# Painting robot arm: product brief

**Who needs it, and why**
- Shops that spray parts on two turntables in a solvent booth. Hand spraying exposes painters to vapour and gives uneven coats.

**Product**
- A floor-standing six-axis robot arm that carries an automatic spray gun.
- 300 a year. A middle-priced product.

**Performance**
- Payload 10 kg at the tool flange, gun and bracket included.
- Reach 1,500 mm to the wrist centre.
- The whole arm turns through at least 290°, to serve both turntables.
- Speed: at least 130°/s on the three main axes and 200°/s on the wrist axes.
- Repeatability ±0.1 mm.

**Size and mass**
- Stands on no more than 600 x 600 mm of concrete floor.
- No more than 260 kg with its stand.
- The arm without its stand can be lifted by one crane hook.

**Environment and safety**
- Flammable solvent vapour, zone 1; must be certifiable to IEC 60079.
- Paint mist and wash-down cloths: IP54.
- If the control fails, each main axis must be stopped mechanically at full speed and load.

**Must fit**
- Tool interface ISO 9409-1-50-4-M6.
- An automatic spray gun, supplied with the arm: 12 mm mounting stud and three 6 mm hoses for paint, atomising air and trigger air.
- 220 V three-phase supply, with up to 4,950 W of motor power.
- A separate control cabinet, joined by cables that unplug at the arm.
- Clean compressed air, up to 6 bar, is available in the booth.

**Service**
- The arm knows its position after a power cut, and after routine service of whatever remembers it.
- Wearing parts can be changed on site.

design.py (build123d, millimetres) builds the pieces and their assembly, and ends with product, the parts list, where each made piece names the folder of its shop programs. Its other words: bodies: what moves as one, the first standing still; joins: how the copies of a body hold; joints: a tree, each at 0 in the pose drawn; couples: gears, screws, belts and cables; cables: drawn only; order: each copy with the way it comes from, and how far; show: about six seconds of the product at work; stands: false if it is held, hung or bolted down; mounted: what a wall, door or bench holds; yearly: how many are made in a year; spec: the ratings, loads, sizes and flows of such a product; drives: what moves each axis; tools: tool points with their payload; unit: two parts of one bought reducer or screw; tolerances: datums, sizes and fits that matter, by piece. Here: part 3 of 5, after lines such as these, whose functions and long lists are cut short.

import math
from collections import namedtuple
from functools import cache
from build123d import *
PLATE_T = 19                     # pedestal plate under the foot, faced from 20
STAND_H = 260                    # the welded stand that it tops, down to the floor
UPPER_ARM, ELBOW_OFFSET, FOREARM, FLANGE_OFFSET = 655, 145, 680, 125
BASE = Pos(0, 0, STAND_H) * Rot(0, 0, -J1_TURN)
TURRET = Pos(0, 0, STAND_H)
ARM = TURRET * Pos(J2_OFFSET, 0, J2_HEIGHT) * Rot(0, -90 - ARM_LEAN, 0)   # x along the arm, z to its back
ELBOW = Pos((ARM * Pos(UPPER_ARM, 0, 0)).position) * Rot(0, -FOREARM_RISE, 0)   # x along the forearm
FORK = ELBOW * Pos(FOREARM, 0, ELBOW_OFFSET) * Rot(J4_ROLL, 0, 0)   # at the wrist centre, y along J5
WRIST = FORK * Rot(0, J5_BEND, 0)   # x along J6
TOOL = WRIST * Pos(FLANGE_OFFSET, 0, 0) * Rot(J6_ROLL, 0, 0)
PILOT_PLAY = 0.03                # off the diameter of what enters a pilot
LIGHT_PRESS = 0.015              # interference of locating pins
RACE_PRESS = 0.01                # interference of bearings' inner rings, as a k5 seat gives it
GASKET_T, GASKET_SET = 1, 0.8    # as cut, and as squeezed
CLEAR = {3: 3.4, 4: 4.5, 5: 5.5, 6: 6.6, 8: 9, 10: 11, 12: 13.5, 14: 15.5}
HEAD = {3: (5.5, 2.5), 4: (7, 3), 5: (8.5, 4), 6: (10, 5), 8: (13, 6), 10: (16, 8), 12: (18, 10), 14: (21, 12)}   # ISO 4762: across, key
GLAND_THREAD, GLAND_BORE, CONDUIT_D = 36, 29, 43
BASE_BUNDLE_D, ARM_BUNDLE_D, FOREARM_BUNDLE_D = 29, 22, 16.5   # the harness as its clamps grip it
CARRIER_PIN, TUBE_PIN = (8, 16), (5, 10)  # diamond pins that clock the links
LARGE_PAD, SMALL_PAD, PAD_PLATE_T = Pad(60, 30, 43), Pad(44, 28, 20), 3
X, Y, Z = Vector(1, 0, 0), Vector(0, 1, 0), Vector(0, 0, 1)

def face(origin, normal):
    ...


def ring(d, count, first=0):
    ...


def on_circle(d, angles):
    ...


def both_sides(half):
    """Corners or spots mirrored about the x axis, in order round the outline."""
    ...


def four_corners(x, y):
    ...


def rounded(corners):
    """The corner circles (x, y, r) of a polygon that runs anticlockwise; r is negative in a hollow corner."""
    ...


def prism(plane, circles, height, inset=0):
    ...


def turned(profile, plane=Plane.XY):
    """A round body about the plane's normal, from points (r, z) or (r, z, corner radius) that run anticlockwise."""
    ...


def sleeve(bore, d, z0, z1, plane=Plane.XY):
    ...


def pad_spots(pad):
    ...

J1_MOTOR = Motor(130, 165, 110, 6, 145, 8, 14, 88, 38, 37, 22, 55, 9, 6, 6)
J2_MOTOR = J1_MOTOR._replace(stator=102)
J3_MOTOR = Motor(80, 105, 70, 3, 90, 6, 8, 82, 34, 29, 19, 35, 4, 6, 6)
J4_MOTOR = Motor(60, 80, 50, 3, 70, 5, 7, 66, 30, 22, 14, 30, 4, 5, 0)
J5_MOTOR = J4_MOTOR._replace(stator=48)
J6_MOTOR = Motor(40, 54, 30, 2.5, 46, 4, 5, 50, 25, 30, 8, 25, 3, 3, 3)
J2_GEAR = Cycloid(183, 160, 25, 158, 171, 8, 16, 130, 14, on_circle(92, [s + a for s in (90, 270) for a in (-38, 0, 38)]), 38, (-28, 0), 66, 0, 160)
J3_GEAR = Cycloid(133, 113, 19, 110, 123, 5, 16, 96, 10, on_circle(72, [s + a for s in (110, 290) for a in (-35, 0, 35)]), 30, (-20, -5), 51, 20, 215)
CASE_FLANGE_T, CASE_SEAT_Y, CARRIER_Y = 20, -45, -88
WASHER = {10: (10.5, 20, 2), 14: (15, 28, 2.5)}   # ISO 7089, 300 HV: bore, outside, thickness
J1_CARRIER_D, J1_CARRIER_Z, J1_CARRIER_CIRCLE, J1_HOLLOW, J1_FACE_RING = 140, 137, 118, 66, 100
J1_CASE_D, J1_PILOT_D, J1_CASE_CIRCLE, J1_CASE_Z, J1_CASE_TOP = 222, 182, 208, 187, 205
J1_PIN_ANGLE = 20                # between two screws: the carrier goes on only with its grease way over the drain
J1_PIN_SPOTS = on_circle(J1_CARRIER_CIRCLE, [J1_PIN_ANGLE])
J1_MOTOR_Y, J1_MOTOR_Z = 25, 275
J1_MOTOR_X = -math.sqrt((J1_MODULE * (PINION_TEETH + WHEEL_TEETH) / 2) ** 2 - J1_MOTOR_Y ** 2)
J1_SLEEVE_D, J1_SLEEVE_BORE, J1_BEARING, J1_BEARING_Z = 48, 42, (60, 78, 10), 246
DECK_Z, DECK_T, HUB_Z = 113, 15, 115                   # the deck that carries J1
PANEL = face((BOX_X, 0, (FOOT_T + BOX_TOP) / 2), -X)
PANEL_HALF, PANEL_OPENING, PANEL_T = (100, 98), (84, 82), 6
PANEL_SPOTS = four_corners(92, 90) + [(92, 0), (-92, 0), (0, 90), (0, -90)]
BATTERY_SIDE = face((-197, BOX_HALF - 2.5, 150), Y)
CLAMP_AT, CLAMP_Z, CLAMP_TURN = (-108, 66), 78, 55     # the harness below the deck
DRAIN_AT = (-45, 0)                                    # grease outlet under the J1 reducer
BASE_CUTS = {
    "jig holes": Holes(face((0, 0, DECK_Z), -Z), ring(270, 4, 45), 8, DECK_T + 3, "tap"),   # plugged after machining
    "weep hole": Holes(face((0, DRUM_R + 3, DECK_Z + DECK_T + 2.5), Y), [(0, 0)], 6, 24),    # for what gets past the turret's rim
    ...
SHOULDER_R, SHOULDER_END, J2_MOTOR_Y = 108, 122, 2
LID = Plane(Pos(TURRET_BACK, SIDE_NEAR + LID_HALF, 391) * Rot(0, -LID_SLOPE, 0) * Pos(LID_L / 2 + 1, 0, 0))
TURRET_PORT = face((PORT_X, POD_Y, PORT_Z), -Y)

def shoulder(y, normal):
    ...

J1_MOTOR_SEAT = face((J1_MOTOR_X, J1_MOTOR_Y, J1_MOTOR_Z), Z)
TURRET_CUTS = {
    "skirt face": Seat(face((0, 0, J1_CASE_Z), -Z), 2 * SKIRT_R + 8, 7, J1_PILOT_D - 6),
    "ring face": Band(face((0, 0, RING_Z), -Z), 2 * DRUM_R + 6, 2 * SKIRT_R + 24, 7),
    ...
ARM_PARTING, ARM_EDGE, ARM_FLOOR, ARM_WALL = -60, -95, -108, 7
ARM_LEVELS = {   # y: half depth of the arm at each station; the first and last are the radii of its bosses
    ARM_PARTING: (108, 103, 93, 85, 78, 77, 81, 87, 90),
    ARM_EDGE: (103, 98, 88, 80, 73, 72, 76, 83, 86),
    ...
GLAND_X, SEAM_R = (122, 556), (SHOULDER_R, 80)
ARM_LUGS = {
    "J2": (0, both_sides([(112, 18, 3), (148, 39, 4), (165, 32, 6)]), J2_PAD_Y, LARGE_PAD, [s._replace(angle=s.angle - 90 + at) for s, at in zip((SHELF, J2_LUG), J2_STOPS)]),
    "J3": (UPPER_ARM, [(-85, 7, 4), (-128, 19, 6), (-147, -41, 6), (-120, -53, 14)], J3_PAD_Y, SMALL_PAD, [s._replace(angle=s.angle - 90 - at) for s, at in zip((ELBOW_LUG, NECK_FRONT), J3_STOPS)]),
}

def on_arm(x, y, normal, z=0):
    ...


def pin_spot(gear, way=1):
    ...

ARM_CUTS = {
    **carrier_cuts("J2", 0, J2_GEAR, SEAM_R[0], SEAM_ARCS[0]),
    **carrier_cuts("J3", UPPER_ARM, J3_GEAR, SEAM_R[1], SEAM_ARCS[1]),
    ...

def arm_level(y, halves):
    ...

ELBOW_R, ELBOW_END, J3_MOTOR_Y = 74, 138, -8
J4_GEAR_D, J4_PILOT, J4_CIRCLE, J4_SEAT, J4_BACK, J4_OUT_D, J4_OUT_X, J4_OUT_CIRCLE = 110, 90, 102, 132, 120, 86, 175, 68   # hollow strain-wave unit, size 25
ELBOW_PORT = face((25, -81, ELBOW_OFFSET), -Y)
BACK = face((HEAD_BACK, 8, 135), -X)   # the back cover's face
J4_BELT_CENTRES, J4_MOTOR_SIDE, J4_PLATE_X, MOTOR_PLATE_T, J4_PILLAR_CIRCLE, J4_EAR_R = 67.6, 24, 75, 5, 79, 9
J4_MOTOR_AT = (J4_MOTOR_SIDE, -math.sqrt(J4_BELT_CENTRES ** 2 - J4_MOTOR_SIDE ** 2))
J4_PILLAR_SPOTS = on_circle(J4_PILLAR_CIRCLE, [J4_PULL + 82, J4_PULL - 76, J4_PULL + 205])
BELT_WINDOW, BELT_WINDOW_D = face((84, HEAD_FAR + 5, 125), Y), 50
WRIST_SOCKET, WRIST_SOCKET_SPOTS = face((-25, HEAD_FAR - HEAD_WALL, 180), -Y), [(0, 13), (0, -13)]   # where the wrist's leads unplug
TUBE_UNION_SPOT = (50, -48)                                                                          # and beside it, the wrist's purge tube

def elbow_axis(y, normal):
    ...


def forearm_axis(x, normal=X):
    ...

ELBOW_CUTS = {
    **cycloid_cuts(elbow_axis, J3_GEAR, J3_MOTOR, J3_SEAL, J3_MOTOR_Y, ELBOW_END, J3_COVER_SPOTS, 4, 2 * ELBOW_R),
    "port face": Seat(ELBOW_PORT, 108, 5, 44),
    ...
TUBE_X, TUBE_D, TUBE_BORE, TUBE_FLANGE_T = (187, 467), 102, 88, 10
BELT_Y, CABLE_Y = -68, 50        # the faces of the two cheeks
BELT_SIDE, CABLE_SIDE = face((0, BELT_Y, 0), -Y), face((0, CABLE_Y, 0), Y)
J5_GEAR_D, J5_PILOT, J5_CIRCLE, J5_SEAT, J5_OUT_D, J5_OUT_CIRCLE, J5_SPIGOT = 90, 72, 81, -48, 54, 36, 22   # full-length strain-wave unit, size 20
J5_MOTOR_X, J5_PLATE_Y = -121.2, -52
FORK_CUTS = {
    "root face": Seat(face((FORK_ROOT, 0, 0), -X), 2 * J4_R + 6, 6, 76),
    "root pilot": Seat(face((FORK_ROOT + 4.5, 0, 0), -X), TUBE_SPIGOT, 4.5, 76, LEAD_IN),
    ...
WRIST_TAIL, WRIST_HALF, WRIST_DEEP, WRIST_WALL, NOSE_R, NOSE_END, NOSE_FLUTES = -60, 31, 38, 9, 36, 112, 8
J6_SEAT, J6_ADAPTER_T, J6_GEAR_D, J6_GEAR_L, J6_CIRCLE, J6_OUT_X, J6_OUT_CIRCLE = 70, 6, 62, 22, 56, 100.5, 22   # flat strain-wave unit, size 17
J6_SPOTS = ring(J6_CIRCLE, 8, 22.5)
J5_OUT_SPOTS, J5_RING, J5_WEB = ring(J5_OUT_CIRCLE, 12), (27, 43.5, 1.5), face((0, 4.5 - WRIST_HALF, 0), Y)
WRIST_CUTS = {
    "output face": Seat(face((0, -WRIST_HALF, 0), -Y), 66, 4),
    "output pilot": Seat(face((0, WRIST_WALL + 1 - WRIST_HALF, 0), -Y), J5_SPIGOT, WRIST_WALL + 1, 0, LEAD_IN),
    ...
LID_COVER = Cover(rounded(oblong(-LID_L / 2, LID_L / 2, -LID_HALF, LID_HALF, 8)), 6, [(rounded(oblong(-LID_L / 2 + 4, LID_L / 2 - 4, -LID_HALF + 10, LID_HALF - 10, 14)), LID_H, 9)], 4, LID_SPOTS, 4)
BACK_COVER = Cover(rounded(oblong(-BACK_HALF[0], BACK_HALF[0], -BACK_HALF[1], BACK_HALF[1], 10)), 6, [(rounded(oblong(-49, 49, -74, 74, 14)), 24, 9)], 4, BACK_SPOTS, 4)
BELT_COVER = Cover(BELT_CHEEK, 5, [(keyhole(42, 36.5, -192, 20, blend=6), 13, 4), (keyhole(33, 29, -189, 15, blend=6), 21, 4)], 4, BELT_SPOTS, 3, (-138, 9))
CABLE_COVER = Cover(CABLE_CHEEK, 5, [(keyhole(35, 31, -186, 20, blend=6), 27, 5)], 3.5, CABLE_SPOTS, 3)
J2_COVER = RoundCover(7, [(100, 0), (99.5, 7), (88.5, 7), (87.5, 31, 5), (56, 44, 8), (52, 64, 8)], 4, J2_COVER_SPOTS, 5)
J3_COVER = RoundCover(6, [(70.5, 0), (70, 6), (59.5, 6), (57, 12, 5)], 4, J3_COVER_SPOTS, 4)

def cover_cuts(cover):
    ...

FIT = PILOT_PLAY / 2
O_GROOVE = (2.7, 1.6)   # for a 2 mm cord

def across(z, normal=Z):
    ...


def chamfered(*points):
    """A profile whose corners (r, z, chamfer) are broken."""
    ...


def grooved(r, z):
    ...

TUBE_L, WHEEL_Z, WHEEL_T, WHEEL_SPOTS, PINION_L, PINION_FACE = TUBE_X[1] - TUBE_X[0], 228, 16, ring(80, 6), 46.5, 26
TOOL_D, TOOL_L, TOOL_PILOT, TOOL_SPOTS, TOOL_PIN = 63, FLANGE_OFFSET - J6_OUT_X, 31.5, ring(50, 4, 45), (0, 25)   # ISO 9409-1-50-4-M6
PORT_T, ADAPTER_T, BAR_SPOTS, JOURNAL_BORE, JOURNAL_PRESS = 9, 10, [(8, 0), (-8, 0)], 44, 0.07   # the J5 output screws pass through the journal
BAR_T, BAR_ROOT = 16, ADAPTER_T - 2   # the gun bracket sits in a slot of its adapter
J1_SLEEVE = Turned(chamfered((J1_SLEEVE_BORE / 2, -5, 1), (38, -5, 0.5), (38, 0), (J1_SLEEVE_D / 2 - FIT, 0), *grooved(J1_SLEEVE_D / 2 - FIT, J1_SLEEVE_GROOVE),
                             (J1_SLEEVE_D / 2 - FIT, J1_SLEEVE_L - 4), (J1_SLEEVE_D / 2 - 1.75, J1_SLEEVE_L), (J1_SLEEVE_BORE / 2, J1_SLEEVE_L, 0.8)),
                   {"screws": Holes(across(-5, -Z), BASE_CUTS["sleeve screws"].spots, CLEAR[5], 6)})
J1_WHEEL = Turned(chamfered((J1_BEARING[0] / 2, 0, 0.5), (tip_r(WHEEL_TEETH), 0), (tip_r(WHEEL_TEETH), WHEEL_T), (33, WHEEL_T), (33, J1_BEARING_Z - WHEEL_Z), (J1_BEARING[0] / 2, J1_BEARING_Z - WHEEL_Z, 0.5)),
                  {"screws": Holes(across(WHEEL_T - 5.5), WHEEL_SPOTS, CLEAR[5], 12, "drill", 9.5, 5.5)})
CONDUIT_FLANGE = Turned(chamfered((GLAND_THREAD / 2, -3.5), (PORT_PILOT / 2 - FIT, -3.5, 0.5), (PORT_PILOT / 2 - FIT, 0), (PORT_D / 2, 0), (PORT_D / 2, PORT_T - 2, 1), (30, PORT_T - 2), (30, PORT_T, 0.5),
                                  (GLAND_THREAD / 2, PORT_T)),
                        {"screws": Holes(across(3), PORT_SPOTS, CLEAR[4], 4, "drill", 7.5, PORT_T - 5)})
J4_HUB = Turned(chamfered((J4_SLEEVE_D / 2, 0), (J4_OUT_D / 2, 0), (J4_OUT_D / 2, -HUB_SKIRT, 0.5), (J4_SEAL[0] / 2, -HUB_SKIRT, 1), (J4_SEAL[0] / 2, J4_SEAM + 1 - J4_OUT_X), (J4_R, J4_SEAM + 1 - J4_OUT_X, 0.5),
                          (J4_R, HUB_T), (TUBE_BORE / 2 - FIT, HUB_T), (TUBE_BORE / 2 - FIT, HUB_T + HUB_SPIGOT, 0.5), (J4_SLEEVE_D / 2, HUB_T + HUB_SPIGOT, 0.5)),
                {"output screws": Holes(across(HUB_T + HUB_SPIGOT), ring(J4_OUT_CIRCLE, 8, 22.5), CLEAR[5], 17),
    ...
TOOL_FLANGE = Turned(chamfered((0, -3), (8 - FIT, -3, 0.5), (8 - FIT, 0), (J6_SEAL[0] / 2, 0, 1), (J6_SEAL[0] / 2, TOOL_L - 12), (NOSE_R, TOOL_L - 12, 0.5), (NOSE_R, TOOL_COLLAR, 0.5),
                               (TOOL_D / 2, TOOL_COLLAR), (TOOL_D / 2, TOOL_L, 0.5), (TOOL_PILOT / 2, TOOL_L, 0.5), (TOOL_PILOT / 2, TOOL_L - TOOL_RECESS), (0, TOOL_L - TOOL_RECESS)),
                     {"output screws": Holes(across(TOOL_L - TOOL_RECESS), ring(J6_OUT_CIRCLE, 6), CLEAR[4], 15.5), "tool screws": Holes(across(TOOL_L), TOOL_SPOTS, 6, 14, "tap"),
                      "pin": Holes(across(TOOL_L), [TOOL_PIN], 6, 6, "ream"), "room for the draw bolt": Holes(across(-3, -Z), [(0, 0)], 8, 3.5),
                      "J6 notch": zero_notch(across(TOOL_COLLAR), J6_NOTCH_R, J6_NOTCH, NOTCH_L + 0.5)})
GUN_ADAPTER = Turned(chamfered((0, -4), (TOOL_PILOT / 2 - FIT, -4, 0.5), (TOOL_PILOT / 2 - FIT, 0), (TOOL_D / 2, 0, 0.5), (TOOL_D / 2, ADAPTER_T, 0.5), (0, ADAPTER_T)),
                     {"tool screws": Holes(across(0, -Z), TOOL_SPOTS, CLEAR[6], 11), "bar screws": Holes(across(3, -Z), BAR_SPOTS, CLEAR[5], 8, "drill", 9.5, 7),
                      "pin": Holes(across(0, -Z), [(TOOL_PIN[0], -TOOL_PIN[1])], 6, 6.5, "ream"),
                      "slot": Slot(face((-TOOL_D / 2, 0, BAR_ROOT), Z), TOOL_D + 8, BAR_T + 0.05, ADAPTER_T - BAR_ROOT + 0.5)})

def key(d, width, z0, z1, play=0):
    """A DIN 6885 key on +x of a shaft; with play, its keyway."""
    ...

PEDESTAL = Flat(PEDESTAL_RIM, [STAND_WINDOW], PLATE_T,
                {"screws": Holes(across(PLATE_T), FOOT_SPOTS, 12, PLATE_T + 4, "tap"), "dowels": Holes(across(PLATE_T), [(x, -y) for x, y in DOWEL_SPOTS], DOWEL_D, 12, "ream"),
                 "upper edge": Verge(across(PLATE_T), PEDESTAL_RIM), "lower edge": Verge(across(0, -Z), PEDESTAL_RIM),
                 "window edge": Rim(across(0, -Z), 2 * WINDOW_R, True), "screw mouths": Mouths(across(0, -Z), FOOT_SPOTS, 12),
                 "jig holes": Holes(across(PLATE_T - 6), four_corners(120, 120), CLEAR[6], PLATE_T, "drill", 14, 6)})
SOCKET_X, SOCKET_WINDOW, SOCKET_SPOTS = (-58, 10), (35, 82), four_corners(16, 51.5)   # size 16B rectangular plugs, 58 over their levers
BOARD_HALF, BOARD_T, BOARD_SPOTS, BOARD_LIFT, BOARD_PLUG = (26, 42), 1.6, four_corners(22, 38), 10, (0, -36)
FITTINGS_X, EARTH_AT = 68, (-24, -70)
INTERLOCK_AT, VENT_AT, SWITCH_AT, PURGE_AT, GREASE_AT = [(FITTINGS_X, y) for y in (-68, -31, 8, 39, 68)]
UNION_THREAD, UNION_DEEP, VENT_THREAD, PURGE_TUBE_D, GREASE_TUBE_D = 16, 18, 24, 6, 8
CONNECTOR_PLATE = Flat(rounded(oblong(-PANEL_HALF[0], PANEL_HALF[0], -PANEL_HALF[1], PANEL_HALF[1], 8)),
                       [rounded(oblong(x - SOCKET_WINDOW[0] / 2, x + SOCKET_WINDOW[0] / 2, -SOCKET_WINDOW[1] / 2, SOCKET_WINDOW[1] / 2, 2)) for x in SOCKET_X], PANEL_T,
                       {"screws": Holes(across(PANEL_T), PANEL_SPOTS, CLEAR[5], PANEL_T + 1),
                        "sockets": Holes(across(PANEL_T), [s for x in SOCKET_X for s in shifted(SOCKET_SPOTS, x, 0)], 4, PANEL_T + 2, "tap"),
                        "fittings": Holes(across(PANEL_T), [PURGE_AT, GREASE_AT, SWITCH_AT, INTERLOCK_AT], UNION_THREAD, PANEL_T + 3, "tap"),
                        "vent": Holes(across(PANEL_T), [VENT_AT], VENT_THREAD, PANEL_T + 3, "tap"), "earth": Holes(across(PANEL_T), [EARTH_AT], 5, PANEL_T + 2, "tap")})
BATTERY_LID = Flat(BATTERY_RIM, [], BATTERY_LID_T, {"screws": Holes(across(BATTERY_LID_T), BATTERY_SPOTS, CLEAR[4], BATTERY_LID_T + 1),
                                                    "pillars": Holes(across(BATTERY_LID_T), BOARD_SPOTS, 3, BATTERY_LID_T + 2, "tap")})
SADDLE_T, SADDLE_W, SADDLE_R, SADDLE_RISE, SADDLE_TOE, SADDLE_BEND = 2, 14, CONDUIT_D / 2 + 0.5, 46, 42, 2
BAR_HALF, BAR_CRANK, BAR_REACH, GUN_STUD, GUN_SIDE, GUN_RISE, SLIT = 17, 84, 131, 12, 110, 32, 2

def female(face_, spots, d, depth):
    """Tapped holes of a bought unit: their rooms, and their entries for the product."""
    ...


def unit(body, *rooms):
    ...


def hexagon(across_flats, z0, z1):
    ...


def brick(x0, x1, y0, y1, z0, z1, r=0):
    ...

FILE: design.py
@cache
def make_button_screw(d, length):
    return unit(turned([(0, -length), (d / 2, -length), (d / 2, 0), (0.95 * d, 0), (0.95 * d, 0.08 * d), (0.75 * d, 0.36 * d), (0.4 * d, 0.55 * d), (0, 0.55 * d)]), hexagon(0.62 * d, 0.2 * d, d))


@cache
def make_set_screw(d, length):
    return unit(turned(chamfered((0, -length), (d / 2, -length, 0.1 * d), (d / 2, 0), (0, 0))), hexagon(d / 2, -0.4 * length, 0))


@cache
def make_dowel(d, length):
    return turned(chamfered((0, 0), (d / 2, 0, 0.6), (d / 2, length, 0.6), (0, length)))


def make_diamond_pin(d, length):
    """Round where it is pressed in; its upper half is relieved along x, and locates along y only."""
    diamond = [(x * d, y * d, 0) for x, y in both_sides([(-0.15, 0.52), (0.15, 0.52), (0.36, 0)]) + [(-0.36, 0)]]
    shank, head, neck = (d + LIGHT_PRESS) / 2, (d - PILOT_PLAY) / 2, length / 2
    pin = turned(chamfered((0, 0), (shank, 0, 0.6), (shank, neck - 0.5), (head - 0.3, neck - 0.5), (head - 0.3, neck + 0.5), (head, neck + 0.5), (head, length, 0.6), (0, length)))
    return unit(pin, sleeve(0, d + 2, neck, length) - prism(across(neck), diamond, neck))


def make_o_ring(bore, cord=2):
    return Solid.make_torus((bore + cord) / 2, cord / 2)

def make_lip_seal(shaft, bore, width):
    """DIN 3760: a rubber-covered case 0.2 over its bore, and a lip that presses on the shaft."""
    r, out = shaft / 2, bore / 2 + 0.1
    return turned([(r + 0.6, 0), (out, 0), (out, width), (out - 1.2, width), (out - 1.2, 1.5), (r + 2, 1.5), (r + 2, width - 1.5), (r + 0.6, width - 1.5), (r - 0.15, width - 2.6), (r - 0.15, width - 3)])


def make_bearing_ring(bore, d, width, outer):
    # Balls, cage and seals go with the outer ring, as a rib that runs in the inner ring's groove
    split_d, middle, half = bore + 0.4 * (d - bore), width / 2, width / 5
    if outer:
        return unit([sleeve(split_d + 0.1, d, 0, width), sleeve(split_d - 1.9, d - 1, middle - half, middle + half)])
    return unit(sleeve(bore, split_d, 0, width), sleeve(split_d - 2, d, middle - half - 0.05, middle + half + 0.05))


def make_stop_pad(pad):
    # The screws clamp the steel plate that the polyurethane is cast on; the two are one solid
    return unit(brick(-pad.length / 2, pad.length / 2, -pad.width / 2, pad.width / 2, 0, pad.height, 3),
                *through(pad_spots(pad), CLEAR[5], 0, PAD_PLATE_T), *through(pad_spots(pad), HEAD[5][0] + 1, PAD_PLATE_T, pad.height))


def make_washer(d):
    bore, outside, t = WASHER[d]
    return sleeve(bore, outside, 0, t)


def pillar_thread(d, length):
    return female(across(length), [(0, 0)], d, min(2.4 * d, length - 2))


def make_pillar(d, length, stud):
    """Hexagon spacer, threaded at both ends."""
    return unit([hexagon(1.6 * d, 0, length), sleeve(0, d, -stud, 0)], *pillar_thread(d, length)[0])


# Servo motors: z = 0 on the flange, the shaft toward +z, the two sockets on +x.
def motor_body(m, z0, z1):
    notch = m.circle / 2 / math.sqrt(2) - HEAD[m.screw][0] / 2 - 0.7
    half = m.square / 2
    return brick(-half, half, -notch, notch, z0, z1, 2) + brick(-notch, notch, -half, half, z0, z1, 2)


def plug_size(m):
    return 14 if m.square > 80 else 10


def motor_sockets(m):
    """Where the power and the encoder lead leave their keyed plugs, and which way. The plugs go on from the motor's back; those of the large motors are angled."""
    size, back = plug_size(m), -m.stator - m.brake
    if m.square > 60:
        return [(Vector((m.square + size) / 2, side * (size / 2 + 1), back + size / 2), Z) for side in (1, -1)]
    return [(Vector(m.square / 2, side * (size / 2 + 1), back - size / 2), X) for side in (1, -1)]


def motor_socket_blocks(m):
    size, back = plug_size(m), -m.stator - m.brake
    out, low, high = (size, back - 6, back + size / 2) if m.square > 60 else (0, back - size, back + 1)
    return [brick(0.34 * m.square, m.square / 2 + out, p.Y - size / 2, p.Y + size / 2, low, high, 1) for p, _ in motor_sockets(m)]


def make_motor_stator(m):
    flange = brick(-m.square / 2, m.square / 2, -m.square / 2, m.square / 2, -m.flange, 0) & sleeve(0, m.corner, -m.flange, 0)
    pilot = turned(chamfered((0, 0), (m.pilot / 2 - FIT, 0), (m.pilot / 2 - FIT, m.pilot_h, 0.5), (0, m.pilot_h)))
    return unit([flange, pilot, motor_body(m, -m.stator, -m.flange)],
                sleeve(0, m.shaft + 3.1, -m.stator, m.pilot_h), sleeve(0, 0.56 * m.square + 1, 6 - m.stator, -m.flange - 2),
                *[Pos(*s) * sleeve(0, CLEAR[m.screw], -m.flange, 0) for s in ring(m.circle, 4, 45)])


def shaft_thread(m):
    return female(across(m.shaft_l), [(0, 0)], m.end_thread, 3 * m.end_thread - 1) if m.end_thread else ([], [])


def make_motor_rotor(m):
    tail, journal, core = -m.stator - m.brake - m.encoder / 2, m.shaft / 2 + 1.5, 0.28 * m.square
    body = turned(chamfered((0, tail), (journal, tail), (journal, 6.1 - m.stator), (core, 6.1 - m.stator), (core, -m.flange - 2.1), (journal, -m.flange - 2.1), (journal, m.shoulder),
                            (m.shaft / 2 - 0.01, m.shoulder), (m.shaft / 2 - 0.01, m.shaft_l, 0.5), (0, m.shaft_l)))
    return unit([body, key(m.shaft, m.key, m.shoulder + 4, m.shaft_l - 3)], *shaft_thread(m)[0])


def make_motor_brake(m):
    back = -m.stator - m.brake
    return unit([motor_body(m, back, -m.stator), *motor_socket_blocks(m)], sleeve(0, m.shaft + 3.1, back, -m.stator))


def make_motor_encoder(m):
    front, r = -m.stator - m.brake, 0.32 * m.square
    return unit(turned([(0, front - m.encoder), (r, front - m.encoder, 0.04 * m.square), (r, front), (0, front)]), sleeve(0, m.shaft + 3.1, front - m.encoder / 2 - 1, front))


# Reducers: a fixed case, an output that runs in the case's own main bearing, and an input.
def face_groove(bore, z, way):
    width, depth = O_GROOVE
    return sleeve(bore - 0.6, bore - 0.6 + 2 * width, *sorted((z, z - way * depth)))


def through(spots, d, z0, z1):
    return [Pos(*s) * sleeve(0, d, z0, z1) for s in spots]


CARRIER_L = CASE_SEAT_Y - CARRIER_Y
J1_CARRIER_HOLES = female(across(J1_CARRIER_Z, -Z), ring(J1_CARRIER_CIRCLE, 9), 10, 22)
J1_INPUT_HOLES = female(across(WHEEL_Z), WHEEL_SPOTS, 5, 10)


def make_j1_case():
    r, inner = J1_PILOT_D / 2 - FIT, J1_CARRIER_D / 2 + 0.1
    body = turned([(inner, J1_CARRIER_Z + 7), (r, J1_CARRIER_Z + 7), (r, J1_CASE_Z - CASE_FLANGE_T), (J1_CASE_D / 2, J1_CASE_Z - CASE_FLANGE_T), (J1_CASE_D / 2, J1_CASE_Z), (r, J1_CASE_Z),
                   *grooved(r, J1_CASE_Z + 7), (r, J1_CASE_TOP - 1), (r - 1, J1_CASE_TOP), (inner, J1_CASE_TOP), (inner, J1_CASE_TOP - 14), (inner + 8, J1_CASE_TOP - 14), (inner + 8, J1_CARRIER_Z + 20), (inner, J1_CARRIER_Z + 20)])
    return unit(body, *through(ring(J1_CASE_CIRCLE, 8, 22.5), CLEAR[8], J1_CASE_Z - CASE_FLANGE_T, J1_CASE_Z))


def make_j1_carrier():
    r = J1_CARRIER_D / 2 - FIT
    body = turned([(J1_HOLLOW / 2, J1_CARRIER_Z), (r, J1_CARRIER_Z), (r, J1_CARRIER_Z + 20.1), (r + 8, J1_CARRIER_Z + 20.1), (r + 8, J1_CASE_TOP - 14.1), (r, J1_CASE_TOP - 14.1), (r, J1_CASE_TOP + 10),
                   (J1_HOLLOW / 2, J1_CASE_TOP + 10)])
    grease_way = [*through([DRAIN_AT], 6, J1_CARRIER_Z, J1_CASE_TOP + 10), brick(DRAIN_AT[0], 0, -2.5, 2.5, J1_CARRIER_Z, J1_CARRIER_Z + 4)]
    return unit(body, *J1_CARRIER_HOLES[0], face_groove(J1_FACE_RING, J1_CARRIER_Z, -1), *grease_way, *through(J1_PIN_SPOTS, CARRIER_PIN[0], J1_CARRIER_Z, J1_CARRIER_Z + CARRIER_PIN[1] / 2))


def make_j1_input():
    r, top = J1_HOLLOW / 2 - 0.05, J1_BEARING_Z + J1_BEARING[2]
    slide, seat = J1_BEARING[0] / 2 - 0.005, (J1_BEARING[0] + RACE_PRESS) / 2
    return unit(turned([(26, J1_CASE_Z), (r, J1_CASE_Z), (r, WHEEL_Z - 10), (46, WHEEL_Z - 10), (46, WHEEL_Z), (slide, WHEEL_Z), (slide, J1_BEARING_Z), (seat, J1_BEARING_Z + 0.1),
                        (seat, top - 0.5), (seat - 0.5, top), (26, top)]), *J1_INPUT_HOLES[0])


def make_cycloid_case(g):
    """z = 0 on its seat, the output toward +z."""
    r, inner = g.pilot / 2 - FIT, g.carrier / 2 + 0.1
    body = turned([(inner, -g.pilot_l), (r - 1, -g.pilot_l), (r, 1 - g.pilot_l), *grooved(r, -7), (r, 0), (g.d / 2, 0), (g.d / 2, CASE_FLANGE_T), (g.nose / 2, CASE_FLANGE_T), (g.nose / 2, CARRIER_L - 6),
                   (inner, CARRIER_L - 6), (inner, 24), (inner + 4, 24), (inner + 4, -8), (inner, -8)])
    return unit(body, *through(ring(g.circle, g.count), CLEAR[g.screw], 0, CASE_FLANGE_T))


def carrier_holes(g):
    return female(across(CARRIER_L), g.out_spots, g.out_screw, 1.5 * g.out_screw + 4)


def make_cycloid_carrier(g):
    r = g.carrier / 2 - FIT
    body = turned([(g.hub / 2 + 0.1, -g.pilot_l), (r, -g.pilot_l), (r, -7.9), (r + 4, -7.9), (r + 4, 23.9), (r, 23.9), (r, CARRIER_L), (g.hub / 2 + 0.1, CARRIER_L)])
    return unit(body, *carrier_holes(g)[0], face_groove(g.o_ring, CARRIER_L, 1), *through([g.port], 5, -g.pilot_l, CARRIER_L),
                *through([pin_spot(g)], CARRIER_PIN[0], CARRIER_L - CARRIER_PIN[1] / 2, CARRIER_L))


DRAW_BOLT_GRIP = 22


def make_input_gear(g, m):
    """On the motor's shaft, z = 0 on the motor's flange; its seal face reaches over the shaft's shoulder, and its teeth aren't drawn."""
    top = m.shaft_l + DRAW_BOLT_GRIP
    body = turned(chamfered((m.shaft / 2, m.pilot_h + 1, 0.5), (g.hub / 2, m.pilot_h + 1, 1), (g.hub / 2, m.shaft_l + 6, 1), (g.hub / 2 - 5, m.shaft_l + 6), (g.hub / 2 - 5, top), (CLEAR[6] / 2, top),
                            (CLEAR[6] / 2, m.shaft_l + 1), (m.shaft / 2, m.shaft_l + 1)))
    return unit(body, sleeve(0, m.shaft + 7, 0, m.shoulder), key(m.shaft, m.key, m.shoulder, m.shaft_l, play=1))


J4_BELT_X, J5_BELT_Y = 88, BELT_Y - 0.5   # where the pulleys' teeth begin
J4_PILLAR_HOLES = female(across(J4_BACK - J4_SEAT, -Z), [(x, -y) for x, y in J4_PILLAR_SPOTS], 5, 10)
J4_OUTPUT_HOLES = female(across(J4_OUT_X - J4_SEAT), J4_HUB.holes["output screws"].spots, 5, 13)
J5_OUTPUT_HOLES = female(across(-WRIST_HALF - J5_SEAT), J5_OUT_SPOTS, 4, 11.5)
J6_OUTPUT_HOLES = female(across(J6_OUT_X - J6_SEAT - J6_ADAPTER_T), ring(J6_OUT_CIRCLE, 6), 4, 9)
J4_SHAFT, J4_HOLLOW, J5_SHAFT, J4_FLANGE_T, J5_FLANGE_T, J6_END_WALL = 38, 29, 12, 20, 12, 2


def make_j4_case():
    back, r = J4_BACK - J4_SEAT, J4_PILOT / 2 - FIT
    body = turned([(J4_SHAFT / 2 + 0.05, back), (r, back), (r, 0), (J4_GEAR_D / 2, 0), (J4_GEAR_D / 2, J4_FLANGE_T), (J4_OUT_D / 2 + 0.05, J4_FLANGE_T), (J4_OUT_D / 2 + 0.05, 11), (33.8, 11), (33.8, -1), (J4_SHAFT / 2 + 0.05, -1)])
    return unit(body, *J4_PILLAR_HOLES[0], *through(ring(J4_CIRCLE, 12, 15), CLEAR[4], 0, J4_FLANGE_T))


def make_j4_output():
    r, top = J4_OUT_D / 2 - FIT, J4_OUT_X - J4_SEAT
    return unit(turned([(32.5, 0), (33.7, 0), (33.7, 11.1), (r, 11.1), (r, top), (J4_SHAFT / 2 + 0.05, top), (J4_SHAFT / 2 + 0.05, 27), (32.5, 27)]), *J4_OUTPUT_HOLES[0])


def make_j4_input():
    tail, r = J4_BELT_X - J4_SEAT, J4_SHAFT / 2 - 0.01
    hub = tail + J4_PULLEYS[1].width
    return unit([turned([(J4_HOLLOW / 2, tail), (r, tail), (r, hub), (r + 2, hub), (r + 2, -13), (r, -13), (r, 0), (32.3, 0), (32.3, 10), (r, 10), (r, 40), (J4_HOLLOW / 2, 40)]),
                 key(J4_SHAFT, 6, tail + 1, hub - 1)])


def make_j5_case():
    r = J5_PILOT / 2 - FIT
    body = turned([(7.55, -J5_FLANGE_T - 3), (34, -J5_FLANGE_T - 3), (34, -J5_FLANGE_T), (J5_GEAR_D / 2, -J5_FLANGE_T), (J5_GEAR_D / 2, 0), (r, 0), (r, 5), (J5_OUT_D / 2 + 0.05, 5), (J5_OUT_D / 2 + 0.05, -11), (7.55, -11)])
    return unit(body, *through(ring(J5_CIRCLE, 8), CLEAR[4], -J5_FLANGE_T, 0))


def make_j5_output():
    r, top, spigot = J5_OUT_D / 2, -WRIST_HALF - J5_SEAT, J5_SPIGOT / 2 - FIT
    return unit(turned([(r - 1, -10.9), (r, -10.9), (r, top - 1), (r - 1, top), (spigot, top), (spigot, top + 3), (0, top + 3), (0, 4), (r - 1, 4)]), *J5_OUTPUT_HOLES[0])


def make_j5_input():
    neck, r = J5_BELT_Y - J5_SEAT, J5_SHAFT / 2 - 0.01
    tail = neck - J5_PULLEYS[1].width
    return unit([turned([(0, tail), (r, tail), (r, neck), (7.5, neck), (7.5, -10), (J5_OUT_D / 2 - 1.2, -10), (J5_OUT_D / 2 - 1.2, -2), (0, -2)]), key(J5_SHAFT, 4, tail + 1, neck - 1)])


def make_j6_case():
    return unit(sleeve(44.5, J6_GEAR_D - PILOT_PLAY, 0, J6_GEAR_L), *through(J6_SPOTS, CLEAR[3], 0, J6_GEAR_L))


def make_j6_output():
    top = J6_OUT_X - J6_SEAT - J6_ADAPTER_T
    return unit(turned([(21.2, 1), (22.2, 1), (22.2, top), (8, top), (8, 12), (21.2, 12)]), *J6_OUTPUT_HOLES[0])


def make_j6_input():
    """On the motor's shaft, z = 0 on the motor's flange."""
    m = J6_MOTOR
    return unit(turned([(m.shaft / 2, m.shoulder), (7.5, m.shoulder), (7.5, 7), (21, 7), (21, 15), (7.5, 15), (7.5, m.shaft_l + J6_END_WALL), (CLEAR[3] / 2, m.shaft_l + J6_END_WALL),
                        (CLEAR[3] / 2, m.shaft_l + 0.5), (m.shaft / 2, m.shaft_l + 0.5)]), key(m.shaft, m.key, m.shoulder, m.shaft_l, play=1))


# Toothed belt drives: teeth, belt pitch, bore, key, width, length of the hub below the teeth, flanges.
Pulley = namedtuple("Pulley", "teeth pitch bore key width hub flanged")
J4_PULLEYS = Pulley(25, 5, J4_MOTOR.shaft, J4_MOTOR.key, 18, J4_BELT_X - J4_PLATE_X - J4_MOTOR.shoulder, True), Pulley(40, 5, J4_SHAFT, 6, 18, 0, False)
J5_PULLEYS = Pulley(30, 3, J5_MOTOR.shaft, J5_MOTOR.key, 12, J5_PLATE_Y - J5_BELT_Y - J5_MOTOR.shoulder, True), Pulley(48, 3, J5_SHAFT, 4, 12, 0, False)
GRUB = (4, 5)


def pulley_r(p):
    return p.pitch * (p.teeth / math.pi / 2 - 0.12)


def grub_hole(p):
    return female(face((0, pulley_r(p), p.width / 2), Y), [(0, 0)], GRUB[0], pulley_r(p) - p.bore / 2 + 0.5)


def make_pulley(p):
    r = pulley_r(p)
    with BuildPart() as pulley:
        add(sleeve(p.bore, 2 * r, 0, p.width))
        add(through(ring(2 * r - 0.2 * p.pitch, p.teeth), 0.6 * p.pitch, 0, p.width), mode=Mode.SUBTRACT)
        if p.flanged:
            add([sleeve(p.bore, 2 * r + 4, 0, 0.8), sleeve(p.bore, 2 * r + 4, p.width - 0.8, p.width), sleeve(p.bore, 24, -p.hub, 0)])
        add([key(p.bore, p.key, -p.hub, p.width, play=1), *grub_hole(p)[0]], mode=Mode.SUBTRACT)
    return pulley.part


def make_belt(pulleys, centres):
    """Drawn by its back; the large pulley at the origin, the small one on +x."""
    small, large = pulleys
    loop = [(0, 0, pulley_r(large)), (centres, 0, pulley_r(small))]
    return unit(prism(across(1.5), loop, large.width - 3, -0.35 * large.pitch), prism(across(0), loop, large.width))


GLAND_FLATS, GLAND_FLOOR, GLAND_TOP = 46, 8, 18


def make_conduit_fitting():
    """Screwed in along -z, by its hexagon. Six jaws grip the harness, and the purge air passes between them."""
    bore, socket, flats = GLAND_BORE / 2, CONDUIT_D / 2 + 0.1, GLAND_FLATS / 2
    with BuildPart() as gland:
        add(turned(chamfered((bore, -7), (bore + 1.5, -12), (GLAND_THREAD / 2, -12), (GLAND_THREAD / 2, 0), (flats + 3, 0), (flats + 3, GLAND_TOP, 2.5), (socket, GLAND_TOP), (socket, GLAND_FLOOR), (bore, GLAND_FLOOR))))
        add(hexagon(GLAND_FLATS, -12, GLAND_TOP), mode=Mode.INTERSECT)
        add(unit(sleeve(ARM_BUNDLE_D, GLAND_BORE + 1, 1, 7), *through(ring(ARM_BUNDLE_D, 6), 6.5, 1, 7)))
    return gland.part


SOCKET_T, SOCKET_DEEP, LEVER_HALF, LEVER_PIVOT, LEVER_REACH = 4, 16, 29, 28, 72


def make_panel_socket():
    # Its two locking levers lie open, in one solid with the housing
    wide, long = SOCKET_WINDOW
    lever = unit(brick(-LEVER_HALF, LEVER_HALF, LEVER_PIVOT - 8, LEVER_REACH, 10, 22, 1), brick(3 - LEVER_HALF, LEVER_HALF - 3, 0, LEVER_REACH - 8, 10, 22))
    pivot = sleeve(0, 8, 1 - LEVER_HALF, LEVER_HALF - 1, face((0, LEVER_PIVOT, 16), X))
    return unit([brick(-21.5, 21.5, -57, 57, 0, SOCKET_T, 4), brick(-21.5, 21.5, -46.5, 46.5, SOCKET_T, 29, 5), brick(1 - wide / 2, wide / 2 - 1, 2 - long / 2, long / 2 - 2, -SOCKET_DEEP, 0, 2),
                 *[Rot(0, 0, turn) * part for turn in (0, 180) for part in (pivot, lever)]],
                brick(-17, 17, -41, 41, 14, 29, 3), brick(13, 17.5, -47, -40, 14, 29), *through(SOCKET_SPOTS, CLEAR[4], 0, SOCKET_T))


def make_interlock_socket():
    """A keyed M12 socket, IEC 61076-2-101."""
    return unit([sleeve(0, 12, -SOCKET_DEEP, -8), sleeve(0, UNION_THREAD, -8, 0), hexagon(19, 0, 4), sleeve(0, 12, 4, 15)], sleeve(0, 8.3, 6, 15) - brick(3.2, 5, -0.7, 0.7, 6, 15))


WRIST_PLUG_HALF, WRIST_PLUG_H, WRIST_PLUG_ENTRY = (10, 20), 24, 8
WRIST_SOCKET_HOLES = female(across(0, -Z), WRIST_SOCKET_SPOTS, 4, 8)


def wrist_plug_body(z0, z1, inset=0):
    return prism(across(z0), rounded([(x, y, 4) for x, y in four_corners(*WRIST_PLUG_HALF)]), z1 - z0, inset)


def make_wrist_socket():
    """The leads enter socket and plug on +x."""
    return unit(wrist_plug_body(0, WRIST_PLUG_H), wrist_plug_body(WRIST_PLUG_H - 6, WRIST_PLUG_H, 2), *WRIST_SOCKET_HOLES[0])


def make_wrist_plug():
    return unit([wrist_plug_body(WRIST_PLUG_H, 2 * WRIST_PLUG_H), wrist_plug_body(WRIST_PLUG_H - 5.5, WRIST_PLUG_H, 2.05)])


TUBE_UNION_HOLE, TUBE_UNION_PORTS, TUBE_UNION_GRIP = female(across(0, -Z), [(0, 0)], 4, 8), [across(30), face((-16, 0, 15), -X)], 10


def make_tube_union():
    ways = [sleeve(0, d, -deep, 0, port) for port in TUBE_UNION_PORTS for d, deep in ((PURGE_TUBE_D, TUBE_UNION_GRIP), (PURGE_TUBE_D - 2, 19))]
    return unit([brick(-6.5, 6.5, -6.5, 6.5, 0, TUBE_UNION_PORTS[0].origin.Z, 2), sleeve(0, 12, -13, 0, TUBE_UNION_PORTS[1])], *ways, *TUBE_UNION_HOLE[0])


LOCK_WASHER_T, LUG_T, LUG_BARREL = 0.6, 1, (-9, 0, 10)


def make_earth_lug():
    """A ring for M5 with an upright crimp barrel."""
    x, y, top = LUG_BARREL
    barrel = face((x, y, 0), Z)
    return unit([prism(across(0), [(0, 0, 5), (x, y, 2.5)], LUG_T), sleeve(0, 4.6, 0, top, barrel)], sleeve(0, 5.3, 0, LUG_T), sleeve(0, EARTH_D, 3, top, barrel))


def make_harness_clamp():
    rise = BASE_CUTS["clamp stud"].face.origin.Z - CLAMP_Z
    return unit([sleeve(BASE_BUNDLE_D, BASE_BUNDLE_D + 6, -5, 5, face((0, 0, rise), X)), hexagon(8, 0, rise - BASE_BUNDLE_D / 2 - 1), sleeve(0, 5, -10, 0)])


CLIP_FOOT_T, GROMMET_Y, GROMMET_T, DRAIN_L, SWITCH_DEEP = 4.5, 28, 10, 16, 16


def make_p_clip(bore, reach):
    """Round the origin, with its foot on +x."""
    return unit([sleeve(0, bore + 4.5, 0, 10), prism(across(0), [(0, 0, 3.5), (reach, 0, 5)], CLIP_FOOT_T)], sleeve(0, bore, 0, 10), *through([(reach, 0)], CLEAR[5], 0, CLIP_FOOT_T))


# Torsion-rated, screened leads with thin ETFE walls: power and brake of J1 to J6, encoder, earth.
POWER_D, ENCODER_D, EARTH_D = (10.5, 10.5, 7, 7, 7, 7), 5, 3.5
GROMMET_SPOTS = [(J6_SEAT + p.Z, -p.Y) for p, _ in motor_sockets(J6_MOTOR)]


def make_lead_grommet():
    """Grips the J6 leads and the purge tube in the journal; two holes let the air back."""
    return unit(sleeve(PURGE_TUBE_D, JOURNAL_BORE + 0.4, 0, GROMMET_T), *through(GROMMET_SPOTS[:1], POWER_D[5], 0, GROMMET_T), *through(GROMMET_SPOTS[1:], ENCODER_D, 0, GROMMET_T),
                *through(on_circle(26, (40, -40)), 12, 0, GROMMET_T))


DISTRIBUTOR_THREAD, DISTRIBUTOR_L, BRANCH_D = female(across(-UNION_DEEP, -Z), [(0, 0)], 10, 10), 24, 4
DISTRIBUTOR_PORTS = dict(zip((6, 3, 2), zip(ring(12, 3), (PURGE_TUBE_D, BRANCH_D, BRANCH_D))))   # the motor that each tube goes to: its place and size


def union(*bores):
    """Through the connector plate."""
    return unit([sleeve(0, 14, -UNION_DEEP, -8), sleeve(0, UNION_THREAD, -8, 0), hexagon(19, 0, 6), sleeve(0, 14, 6, 19)], *bores)


def make_grease_union():
    return union(sleeve(0, GREASE_TUBE_D, -UNION_DEEP, -6), sleeve(0, GREASE_TUBE_D - 2, -6, 7), sleeve(0, GREASE_TUBE_D, 7, 15))


def make_purge_fitting():
    return union(*DISTRIBUTOR_THREAD[0], sleeve(0, PURGE_TUBE_D - 2, -UNION_DEEP, 7), sleeve(0, PURGE_TUBE_D, 7, 19))


def make_purge_distributor():
    outlets = [room for spot, d in DISTRIBUTOR_PORTS.values() for room in through([spot], d, 12, DISTRIBUTOR_L) + through([spot], d - 1.5, 9, 12)]
    return unit([sleeve(0, 10, -9, 0), hexagon(14, 0, 6), sleeve(0, 22, 6, DISTRIBUTOR_L)], sleeve(0, 5, -9, 8), sleeve(0, 17, 8, 10), *outlets)


def make_drain_fitting():
    return unit([sleeve(0, 8, -8, 0), sleeve(0, 12.5, 0, DRAIN_L)], hexagon(5, -8, 4), sleeve(0, GREASE_TUBE_D, 4, DRAIN_L))


def make_grease_nipple():
    return unit([sleeve(0, 8, -8, 0), hexagon(9, 0, 3), turned([(0, 3), (2.4, 3), (2.4, 5.5), (3.25, 7), (2, 9.5), (0, 9.5)])])


def make_capped_nipple():
    return unit([sleeve(0, 6, -8, 0), hexagon(11, 0, 4), turned([(0, 4), (5.2, 4), (5.2, 15, 2), (0, 15)])])


def make_vent_valve():
    """Its poppet, the poppet's switch and the sintered spark barrier aren't drawn."""
    outlets = [Rot(0, 0, turn) * sleeve(0, 9, -17, 17, face((0, 0, 26), X)) for turn in (0, 60, 120)]
    return unit([sleeve(0, VENT_THREAD, -10, 0), hexagon(32, 0, 9), turned([(0, 9), (15.5, 9), (15.5, 42, 3), (0, 42)])], sleeve(0, 18, -10, 32), *outlets)


def make_pressure_switch():
    return unit([sleeve(0, 10, -SWITCH_DEEP, -8), sleeve(0, UNION_THREAD, -8, 0), hexagon(24, 0, 8), turned([(0, 8), (11.5, 8), (11.5, 34, 2), (0, 34)])], *through([(0, 3)], 2, -SWITCH_DEEP, 4))


GUN_PORTS = [(-64, -9, 9), (-64, -9, -10), (-64, 10, -10)]   # trigger air, atomising air, paint


def make_spray_gun():
    """Nozzle toward +x, mounting stud toward -z."""
    along = face((0, 0, 0), X)
    barrel = turned([(0, -36), (16, -36, 3), (16, 32), (15, 38), (15, 80), (19, 82), (19, 98, 2), (13, 100), (13, 104), (3, 106), (0, 106)], along)
    horns = [brick(102, 116, -4, 4, side * 9 - 3, side * 9 + 3, 2) for side in (1, -1)]
    fittings = [turned([(0, x), (6, x), (6, x + 3), (4, x + 3), (4, x + 5), (6.5, x + 5), (6.5, -20), (0, -20)], face((0, y, z), X)) for x, y, z in GUN_PORTS]
    knobs = [turned([(0, 14), (4, 14), (4, 22), (6, 22), (6, 29, 1), (0, 29)], face((x, 0, 0), Y)) for x in (-6, 14)]
    stud = turned(chamfered((0, -GUN_RISE - 23), (GUN_STUD / 2 - 0.01, -GUN_RISE - 23, 1.5), (GUN_STUD / 2 - 0.01, -15), (0, -15)))
    return unit([brick(-22, 30, -18, 18, BAR_T / 2 - GUN_RISE, 20, 3), barrel, *horns, *fittings, *knobs, stud], *[sleeve(0, 6, x, x + 10, face((0, y, z), X)) for x, y, z in GUN_PORTS])


TIE_T, TIE_W, HOSE_D, HOSE_BUNDLE_R = 1.2, 4.8, 6, 7.5
ARM_TIE_X, TUBE_TIE_X, ARM_HOSE_Y = (250, 470), 255, -72


def make_tie(loop):
    """A cable tie drawn tight round a link and the hoses, with its head on the hoses' side."""
    x, y, r = max(loop, key=lambda c: c[0] + c[2])
    return unit([prism(across(-TIE_W / 2), loop, TIE_W, -TIE_T), brick(x + r + 0.3, x + r + 5, y - 4, y + 4, -3.8, 3.8, 1)], prism(across(-TIE_W / 2), loop, TIE_W))


def arm_half_depth(x, y):
    """How far the arm's back stands from its axis at a station, on one of its levels."""
    return max(v.Z for v in arm_level(y, ARM_LEVELS[y]).intersect(Edge.make_line((x, y, -200), (x, y, 200))).vertices())


def arm_tie_loop(x):
    inner, edge, ridge = (arm_half_depth(x, y) for y in (ARM_PARTING, ARM_EDGE, min(ARM_LEVELS)))
    side = [(inner + 0.15, -ARM_PARTING, 0.02), (edge - 13, -ARM_EDGE - 2, 13.5), (ridge + 0.4, -min(ARM_LEVELS), 0.02)]
    return [(inner + HOSE_BUNDLE_R - 1, -ARM_HOSE_Y, HOSE_BUNDLE_R), *side[1:], *[(-a, b, r) for a, b, r in reversed(side)], side[0]]


TUBE_TIE_LOOP = [(0, 0, TUBE_D / 2), (TUBE_D / 2 + HOSE_BUNDLE_R, 0, HOSE_BUNDLE_R)]


# ---------------------------------------------------------------- where things sit
def at(frame, plane, lift=0):
    return frame * plane.offset(lift).location


def spin(angle):
    return Rot(0, 0, angle)


def up(height):
    return Pos(0, 0, height)


def places(frame, plane, spots, lift=0):
    return [at(frame, plane, lift) * Pos(*spot) for spot in spots]


def over(frame, holes, lift=0):
    return places(frame, holes.face, holes.spots, lift)


def motor_screws(frame, m):
    return places(frame, across(-m.flange, -Z), ring(m.circle, 4, 45))


def cover_screws(frame, cover):
    return over(frame, cover_cuts(cover)["screws"])


def on_forearm(x, normal=X):
    return at(FORK, face((x - FOREARM, 0, 0), normal))


J1_MESH = math.degrees(math.atan2(J1_MOTOR_Y, J1_MOTOR_X))
AT_J1_MOTOR = at(TURRET, face(J1_MOTOR_SEAT.origin, -Z))
AT_J1_ROTOR, AT_J1_INPUT = AT_J1_MOTOR * spin(-J1_MESH), TURRET * spin(J1_MESH)
AT_J2_MOTOR = at(TURRET, shoulder(J2_MOTOR_Y, -Y)) * spin(180)
AT_J3_MOTOR = at(ELBOW, elbow_axis(J3_MOTOR_Y, -Y))
AT_J4_PLATE = at(ELBOW, forearm_axis(J4_PLATE_X))
AT_J4_MOTOR = AT_J4_PLATE * Pos(*J4_MOTOR_AT) * spin(90)
AT_J5_PLATE = at(FORK, FORK_CUTS["plate screws"].face)
AT_J5_MOTOR = AT_J5_PLATE * Pos(J5_MOTOR_X, 0) * spin(180)
AT_J6_MOTOR = at(WRIST, WRIST_CUTS["J6 screws"].face)
AT_J2_CASE, AT_J2_CARRIER = at(TURRET, shoulder(CASE_SEAT_Y, -Y)), at(ARM, on_arm(0, CASE_SEAT_Y, -Y))
AT_J3_CASE, AT_J3_CARRIER = at(ELBOW, elbow_axis(CASE_SEAT_Y, -Y)), at(ARM, on_arm(UPPER_ARM, CASE_SEAT_Y, -Y))
AT_J4_CASE, AT_J4_HUB = at(ELBOW, forearm_axis(J4_SEAT)), on_forearm(J4_OUT_X)
AT_J5_CASE, AT_J5_OUTPUT = at(FORK, face((0, J5_SEAT, 0), Y)), at(WRIST, face((0, J5_SEAT, 0), Y))
AT_JOURNAL, AT_TOOL = at(WRIST, face((0, WRIST_HALF, 0), Y)), at(TOOL, face((0, 0, 0), X))
AT_TOOL_FLANGE = AT_TOOL * up(-TOOL_L)
AT_PULLEYS = [AT_J4_MOTOR * up(J4_BELT_X - J4_PLATE_X), at(ELBOW, forearm_axis(J4_BELT_X)), AT_J5_MOTOR * up(J5_PLATE_Y - J5_BELT_Y), at(FORK, face((0, J5_BELT_Y, 0), -Y))]

AT_PANEL, AT_LID, AT_J2_COVER = at(BASE, PANEL, GASKET_SET), at(TURRET, LID, GASKET_SET), at(TURRET, shoulder(SHOULDER_END, Y), GASKET_SET)
AT_J3_COVER, AT_BACK = at(ELBOW, elbow_axis(ELBOW_END, Y), GASKET_SET), at(ELBOW, BACK, GASKET_SET)
AT_BELT_COVER, AT_CABLE_COVER = at(FORK, BELT_SIDE, GASKET_SET), at(FORK, CABLE_SIDE, GASKET_SET)
UNDER = up(-(GASKET_SET + GASKET_T) / 2)   # a gasket under its cover
AT_EARTHS = [at(AT_PANEL, face((*EARTH_AT, 0), -Z)), at(BASE, BASE_CUTS["earth"].face), at(ARM, ARM_CUTS["earth"].face)]
AT_LUGS = [p * up(LOCK_WASHER_T) for p in AT_EARTHS]
AT_BOTTOM, AT_FOOT_PINS = at(BASE, BASE_CUTS["cover screws"].face, GASKET_SET), over(BASE * up(-PLATE_T), PEDESTAL.holes["dowels"], -12)
AT_SOCKETS = [AT_PANEL * Pos(x, 0, PANEL_T) for x in SOCKET_X]
AT_BATTERY_LID, AT_STAND = at(BASE, BATTERY_SIDE, GASKET_SET), BASE * up(-STAND_H)
AT_PURGE, AT_GREASE, AT_VENT, AT_SWITCH, AT_INTERLOCK = places(AT_PANEL, across(PANEL_T), [PURGE_AT, GREASE_AT, VENT_AT, SWITCH_AT, INTERLOCK_AT])
AT_DISTRIBUTOR, AT_WRIST_SOCKET = at(AT_PURGE, across(-UNION_DEEP, -Z)), at(ELBOW, WRIST_SOCKET)
AT_TUBE_UNION = AT_WRIST_SOCKET * Pos(*TUBE_UNION_SPOT)
AT_DRAIN, = over(BASE, BASE_CUTS["grease drain"])
AT_BOARD_PILLARS = AT_BATTERY_LID * Rot(180, 0, 0)
AT_BOARD = AT_BOARD_PILLARS * up(BOARD_LIFT)
AT_PORTS = [at(TURRET, TURRET_PORT), at(ELBOW, ELBOW_PORT)]
AT_GLANDS = [AT_PORTS[0] * up(PORT_T), *[at(ARM, on_arm(x, ARM_FLOOR, -Y)) for x in GLAND_X], AT_PORTS[1] * up(PORT_T)]
AT_HATCHES = [at(ARM, ARM_CUTS[f"hatch screws {k}"].face, GASKET_SET) for k in (1, 2)] + [at(ELBOW, BELT_WINDOW, GASKET_SET)]
AT_CARRIER_PINS = [*[p * Pos(*pin_spot(g), CARRIER_L - CARRIER_PIN[1] / 2) * spin(g.pin) for p, g in ((AT_J2_CARRIER, J2_GEAR), (AT_J3_CARRIER, J3_GEAR))],
                   at(BASE, face((*J1_PIN_SPOTS[0], J1_CARRIER_Z + CARRIER_PIN[1] / 2), -Z)) * spin(-J1_PIN_ANGLE)]
PAD_HOLES = {joint: [ARM_CUTS[f"{joint} {end} pad screws"] for end in ("back", "forward")] for joint in ARM_LUGS}
AT_GROMMET = at(WRIST, face((0, GROMMET_Y, 0), Y))
AT_OUTLETS = over(TURRET, TURRET_CUTS["outlet thread"], -1) + over(ELBOW, ELBOW_CUTS["outlet thread"], -1)
AT_GUN = TOOL * Pos(BAR_CRANK, -GUN_SIDE, GUN_RISE)
PILLAR_L, END_WASHER_T = J4_BACK - J4_PLATE_X - MOTOR_PLATE_T, 3

# Socket cap screws, ISO 4762, class 12.9: thread, length, body, and where each head bears. Those marked are painted over with the arm.
# All screws, plugs and pillars get anaerobic thread lock, which also seals those that go through a wall; it is named only where they turn or are short
Screws = namedtuple("Screws", "d length body places painted", defaults=(False,))
SCREWS = {
    "Foot screw": Screws(12, 35, "base", over(BASE, BASE_CUTS["foot screws"])),
    **{f"{joint} buffer screw": Screws(5, 12, "upper arm", [p for holes in pads for p in over(ARM, holes, PAD_PLATE_T)]) for joint, pads in PAD_HOLES.items()},
    "Battery lid screw": Screws(4, 12, "base", over(AT_BATTERY_LID, BATTERY_LID.holes["screws"])),
    "Panel screw": Screws(5, 16, "base", places(AT_PANEL, across(PANEL_T), PANEL_SPOTS)),
    "Socket screw": Screws(4, 10, "base", over(AT_PANEL, CONNECTOR_PLATE.holes["sockets"], SOCKET_T)),
    "Board screw": Screws(3, 6, "base", places(AT_BOARD, across(BOARD_T), BOARD_SPOTS)),
    "Earth screw": Screws(5, 8, "base", [AT_LUGS[0] * up(LUG_T)]),
    "Base earth screw": Screws(5, 10, "base", [AT_LUGS[1] * up(LUG_T)]),
    "Arm earth screw": Screws(5, 10, "upper arm", [AT_LUGS[2] * up(LUG_T)]),
    "J1 carrier screw": Screws(10, 40, "base", places(BASE, across(HUB_Z, -Z), BASE_CUTS["carrier screws"].spots)),
    "J1 sleeve screw": Screws(5, 16, "base", over(BASE * up(HUB_Z), J1_SLEEVE.holes["screws"])),
    "J1 case screw": Screws(8, 35, "turret", over(TURRET, TURRET_CUTS["J1 case screws"], CASE_FLANGE_T)),
    "Centre gear screw, thread lock": Screws(5, 20, "J1 input", over(AT_J1_INPUT * up(WHEEL_Z), J1_WHEEL.holes["screws"])),
    "J1 motor screw": Screws(8, 25, "turret", motor_screws(AT_J1_MOTOR, J1_MOTOR)),
    "Pinion screw, thread lock": Screws(6, 16, "J1 rotor", [AT_J1_ROTOR * up(J1_MOTOR.shoulder + PINION_L + END_WASHER_T)]),
    "Harness clip screw": Screws(5, 10, "turret", over(TURRET, TURRET_CUTS["clip screw"], CLIP_FOOT_T)),
    "Lid screw": Screws(4, 12, "turret", cover_screws(AT_LID, LID_COVER), True),
    "Pad screw": Screws(8, 10, "turret", over(TURRET, TURRET_CUTS["pad screws"]), True),
    "Turret port screw, thread lock": Screws(4, 10, "turret", over(AT_PORTS[0], CONDUIT_FLANGE.holes["screws"]), True),
    "J2 case screw": Screws(8, 35, "turret", over(TURRET, TURRET_CUTS["case screws"], CASE_FLANGE_T)),
    "J2 motor screw": Screws(8, 25, "turret", motor_screws(AT_J2_MOTOR, J2_MOTOR)),
    "J2 draw bolt, thread lock": Screws(6, 35, "J2 rotor", [AT_J2_MOTOR * up(J2_MOTOR.shaft_l + DRAW_BOLT_GRIP)]),
    "Shoulder cover screw": Screws(5, 16, "turret", cover_screws(AT_J2_COVER, J2_COVER), True),
    "J2 output screw": Screws(14, 40, "upper arm", over(ARM, ARM_CUTS["J2 screws"], WASHER[14][2]), True),
    "J3 output screw": Screws(10, 35, "upper arm", over(ARM, ARM_CUTS["J3 screws"], WASHER[10][2]), True),
    "Saddle screw": Screws(5, 10, "upper arm", over(ARM, ARM_CUTS["saddle screws"], SADDLE_T)),
    "J3 case screw": Screws(5, 30, "elbow", over(ELBOW, ELBOW_CUTS["case screws"], CASE_FLANGE_T)),
    "J3 motor screw": Screws(6, 20, "elbow", motor_screws(AT_J3_MOTOR, J3_MOTOR)),
    "J3 draw bolt, thread lock": Screws(6, 35, "J3 rotor", [AT_J3_MOTOR * up(J3_MOTOR.shaft_l + DRAW_BOLT_GRIP)]),
    "Elbow cover screw": Screws(4, 12, "elbow", cover_screws(AT_J3_COVER, J3_COVER), True),
    "Elbow port screw, thread lock": Screws(4, 10, "elbow", over(AT_PORTS[1], CONDUIT_FLANGE.holes["screws"]), True),
    "Back cover screw": Screws(4, 12, "elbow", cover_screws(AT_BACK, BACK_COVER), True),
    "J4 case screw": Screws(4, 30, "elbow", over(ELBOW, ELBOW_CUTS["J4 case screws"], J4_FLANGE_T)),
    "J4 plate screw": Screws(5, 12, "elbow", places(AT_J4_PLATE, across(0, -Z), [(x, -y) for x, y in J4_PILLAR_SPOTS])),
    "J4 motor screw": Screws(5, 12, "elbow", motor_screws(AT_J4_MOTOR, J4_MOTOR)),
    "Wrist socket screw": Screws(4, 12, "elbow", over(ELBOW, ELBOW_CUTS["socket screws"]), True),
    "J4 output screw": Screws(5, 25, "forearm", over(AT_J4_HUB, J4_HUB.holes["output screws"])),
    "J4 sleeve screw": Screws(3, 10, "forearm", over(AT_J4_HUB, J4_HUB.holes["sleeve screws"], 3)),
    "Tube screw": Screws(5, 20, "forearm", over(AT_J4_HUB, J4_HUB.holes["tube screws"], TUBE_FLANGE_T), True),
    "Fork screw": Screws(5, 20, "forearm", over(FORK, FORK_CUTS["root screws"], TUBE_FLANGE_T), True),
    "J5 case screw": Screws(4, 20, "forearm", over(FORK, FORK_CUTS["J5 case screws"], J5_FLANGE_T)),
    "J5 plate screw": Screws(4, 12, "forearm", over(FORK, FORK_CUTS["plate screws"], MOTOR_PLATE_T)),
    "J5 motor screw": Screws(5, 12, "forearm", motor_screws(AT_J5_MOTOR, J5_MOTOR)),
    "Belt cover screw": Screws(3, 10, "forearm", cover_screws(AT_BELT_COVER, BELT_COVER), True),
    "Lead clip screw": Screws(5, 12, "forearm", over(FORK, FORK_CUTS["clip screw"], CLIP_FOOT_T)),
    "Cable cover screw": Screws(3, 10, "forearm", cover_screws(AT_CABLE_COVER, CABLE_COVER), True),
    "J5 output screw": Screws(4, 16, "wrist", over(WRIST, WRIST_CUTS["output screws"], J5_RING[2])),
    "J6 motor screw": Screws(4, 10, "wrist", motor_screws(AT_J6_MOTOR, J6_MOTOR)),
    "J6 draw bolt, thread lock": Screws(3, 8, "J6 rotor", [AT_J6_MOTOR * up(J6_MOTOR.shaft_l + J6_END_WALL)]),
    "J6 case screw": Screws(3, 35, "wrist", over(WRIST, WRIST_CUTS["J6 screws"], J6_ADAPTER_T + J6_GEAR_L)),
    "J6 output screw": Screws(4, 20, "tool", over(AT_TOOL_FLANGE, TOOL_FLANGE.holes["output screws"])),
    "Tool screw": Screws(6, 20, "tool", over(AT_TOOL_FLANGE, TOOL_FLANGE.holes["tool screws"], ADAPTER_T)),
    "Bracket screw": Screws(5, 20, "tool", over(AT_TOOL, GUN_ADAPTER.holes["bar screws"])),
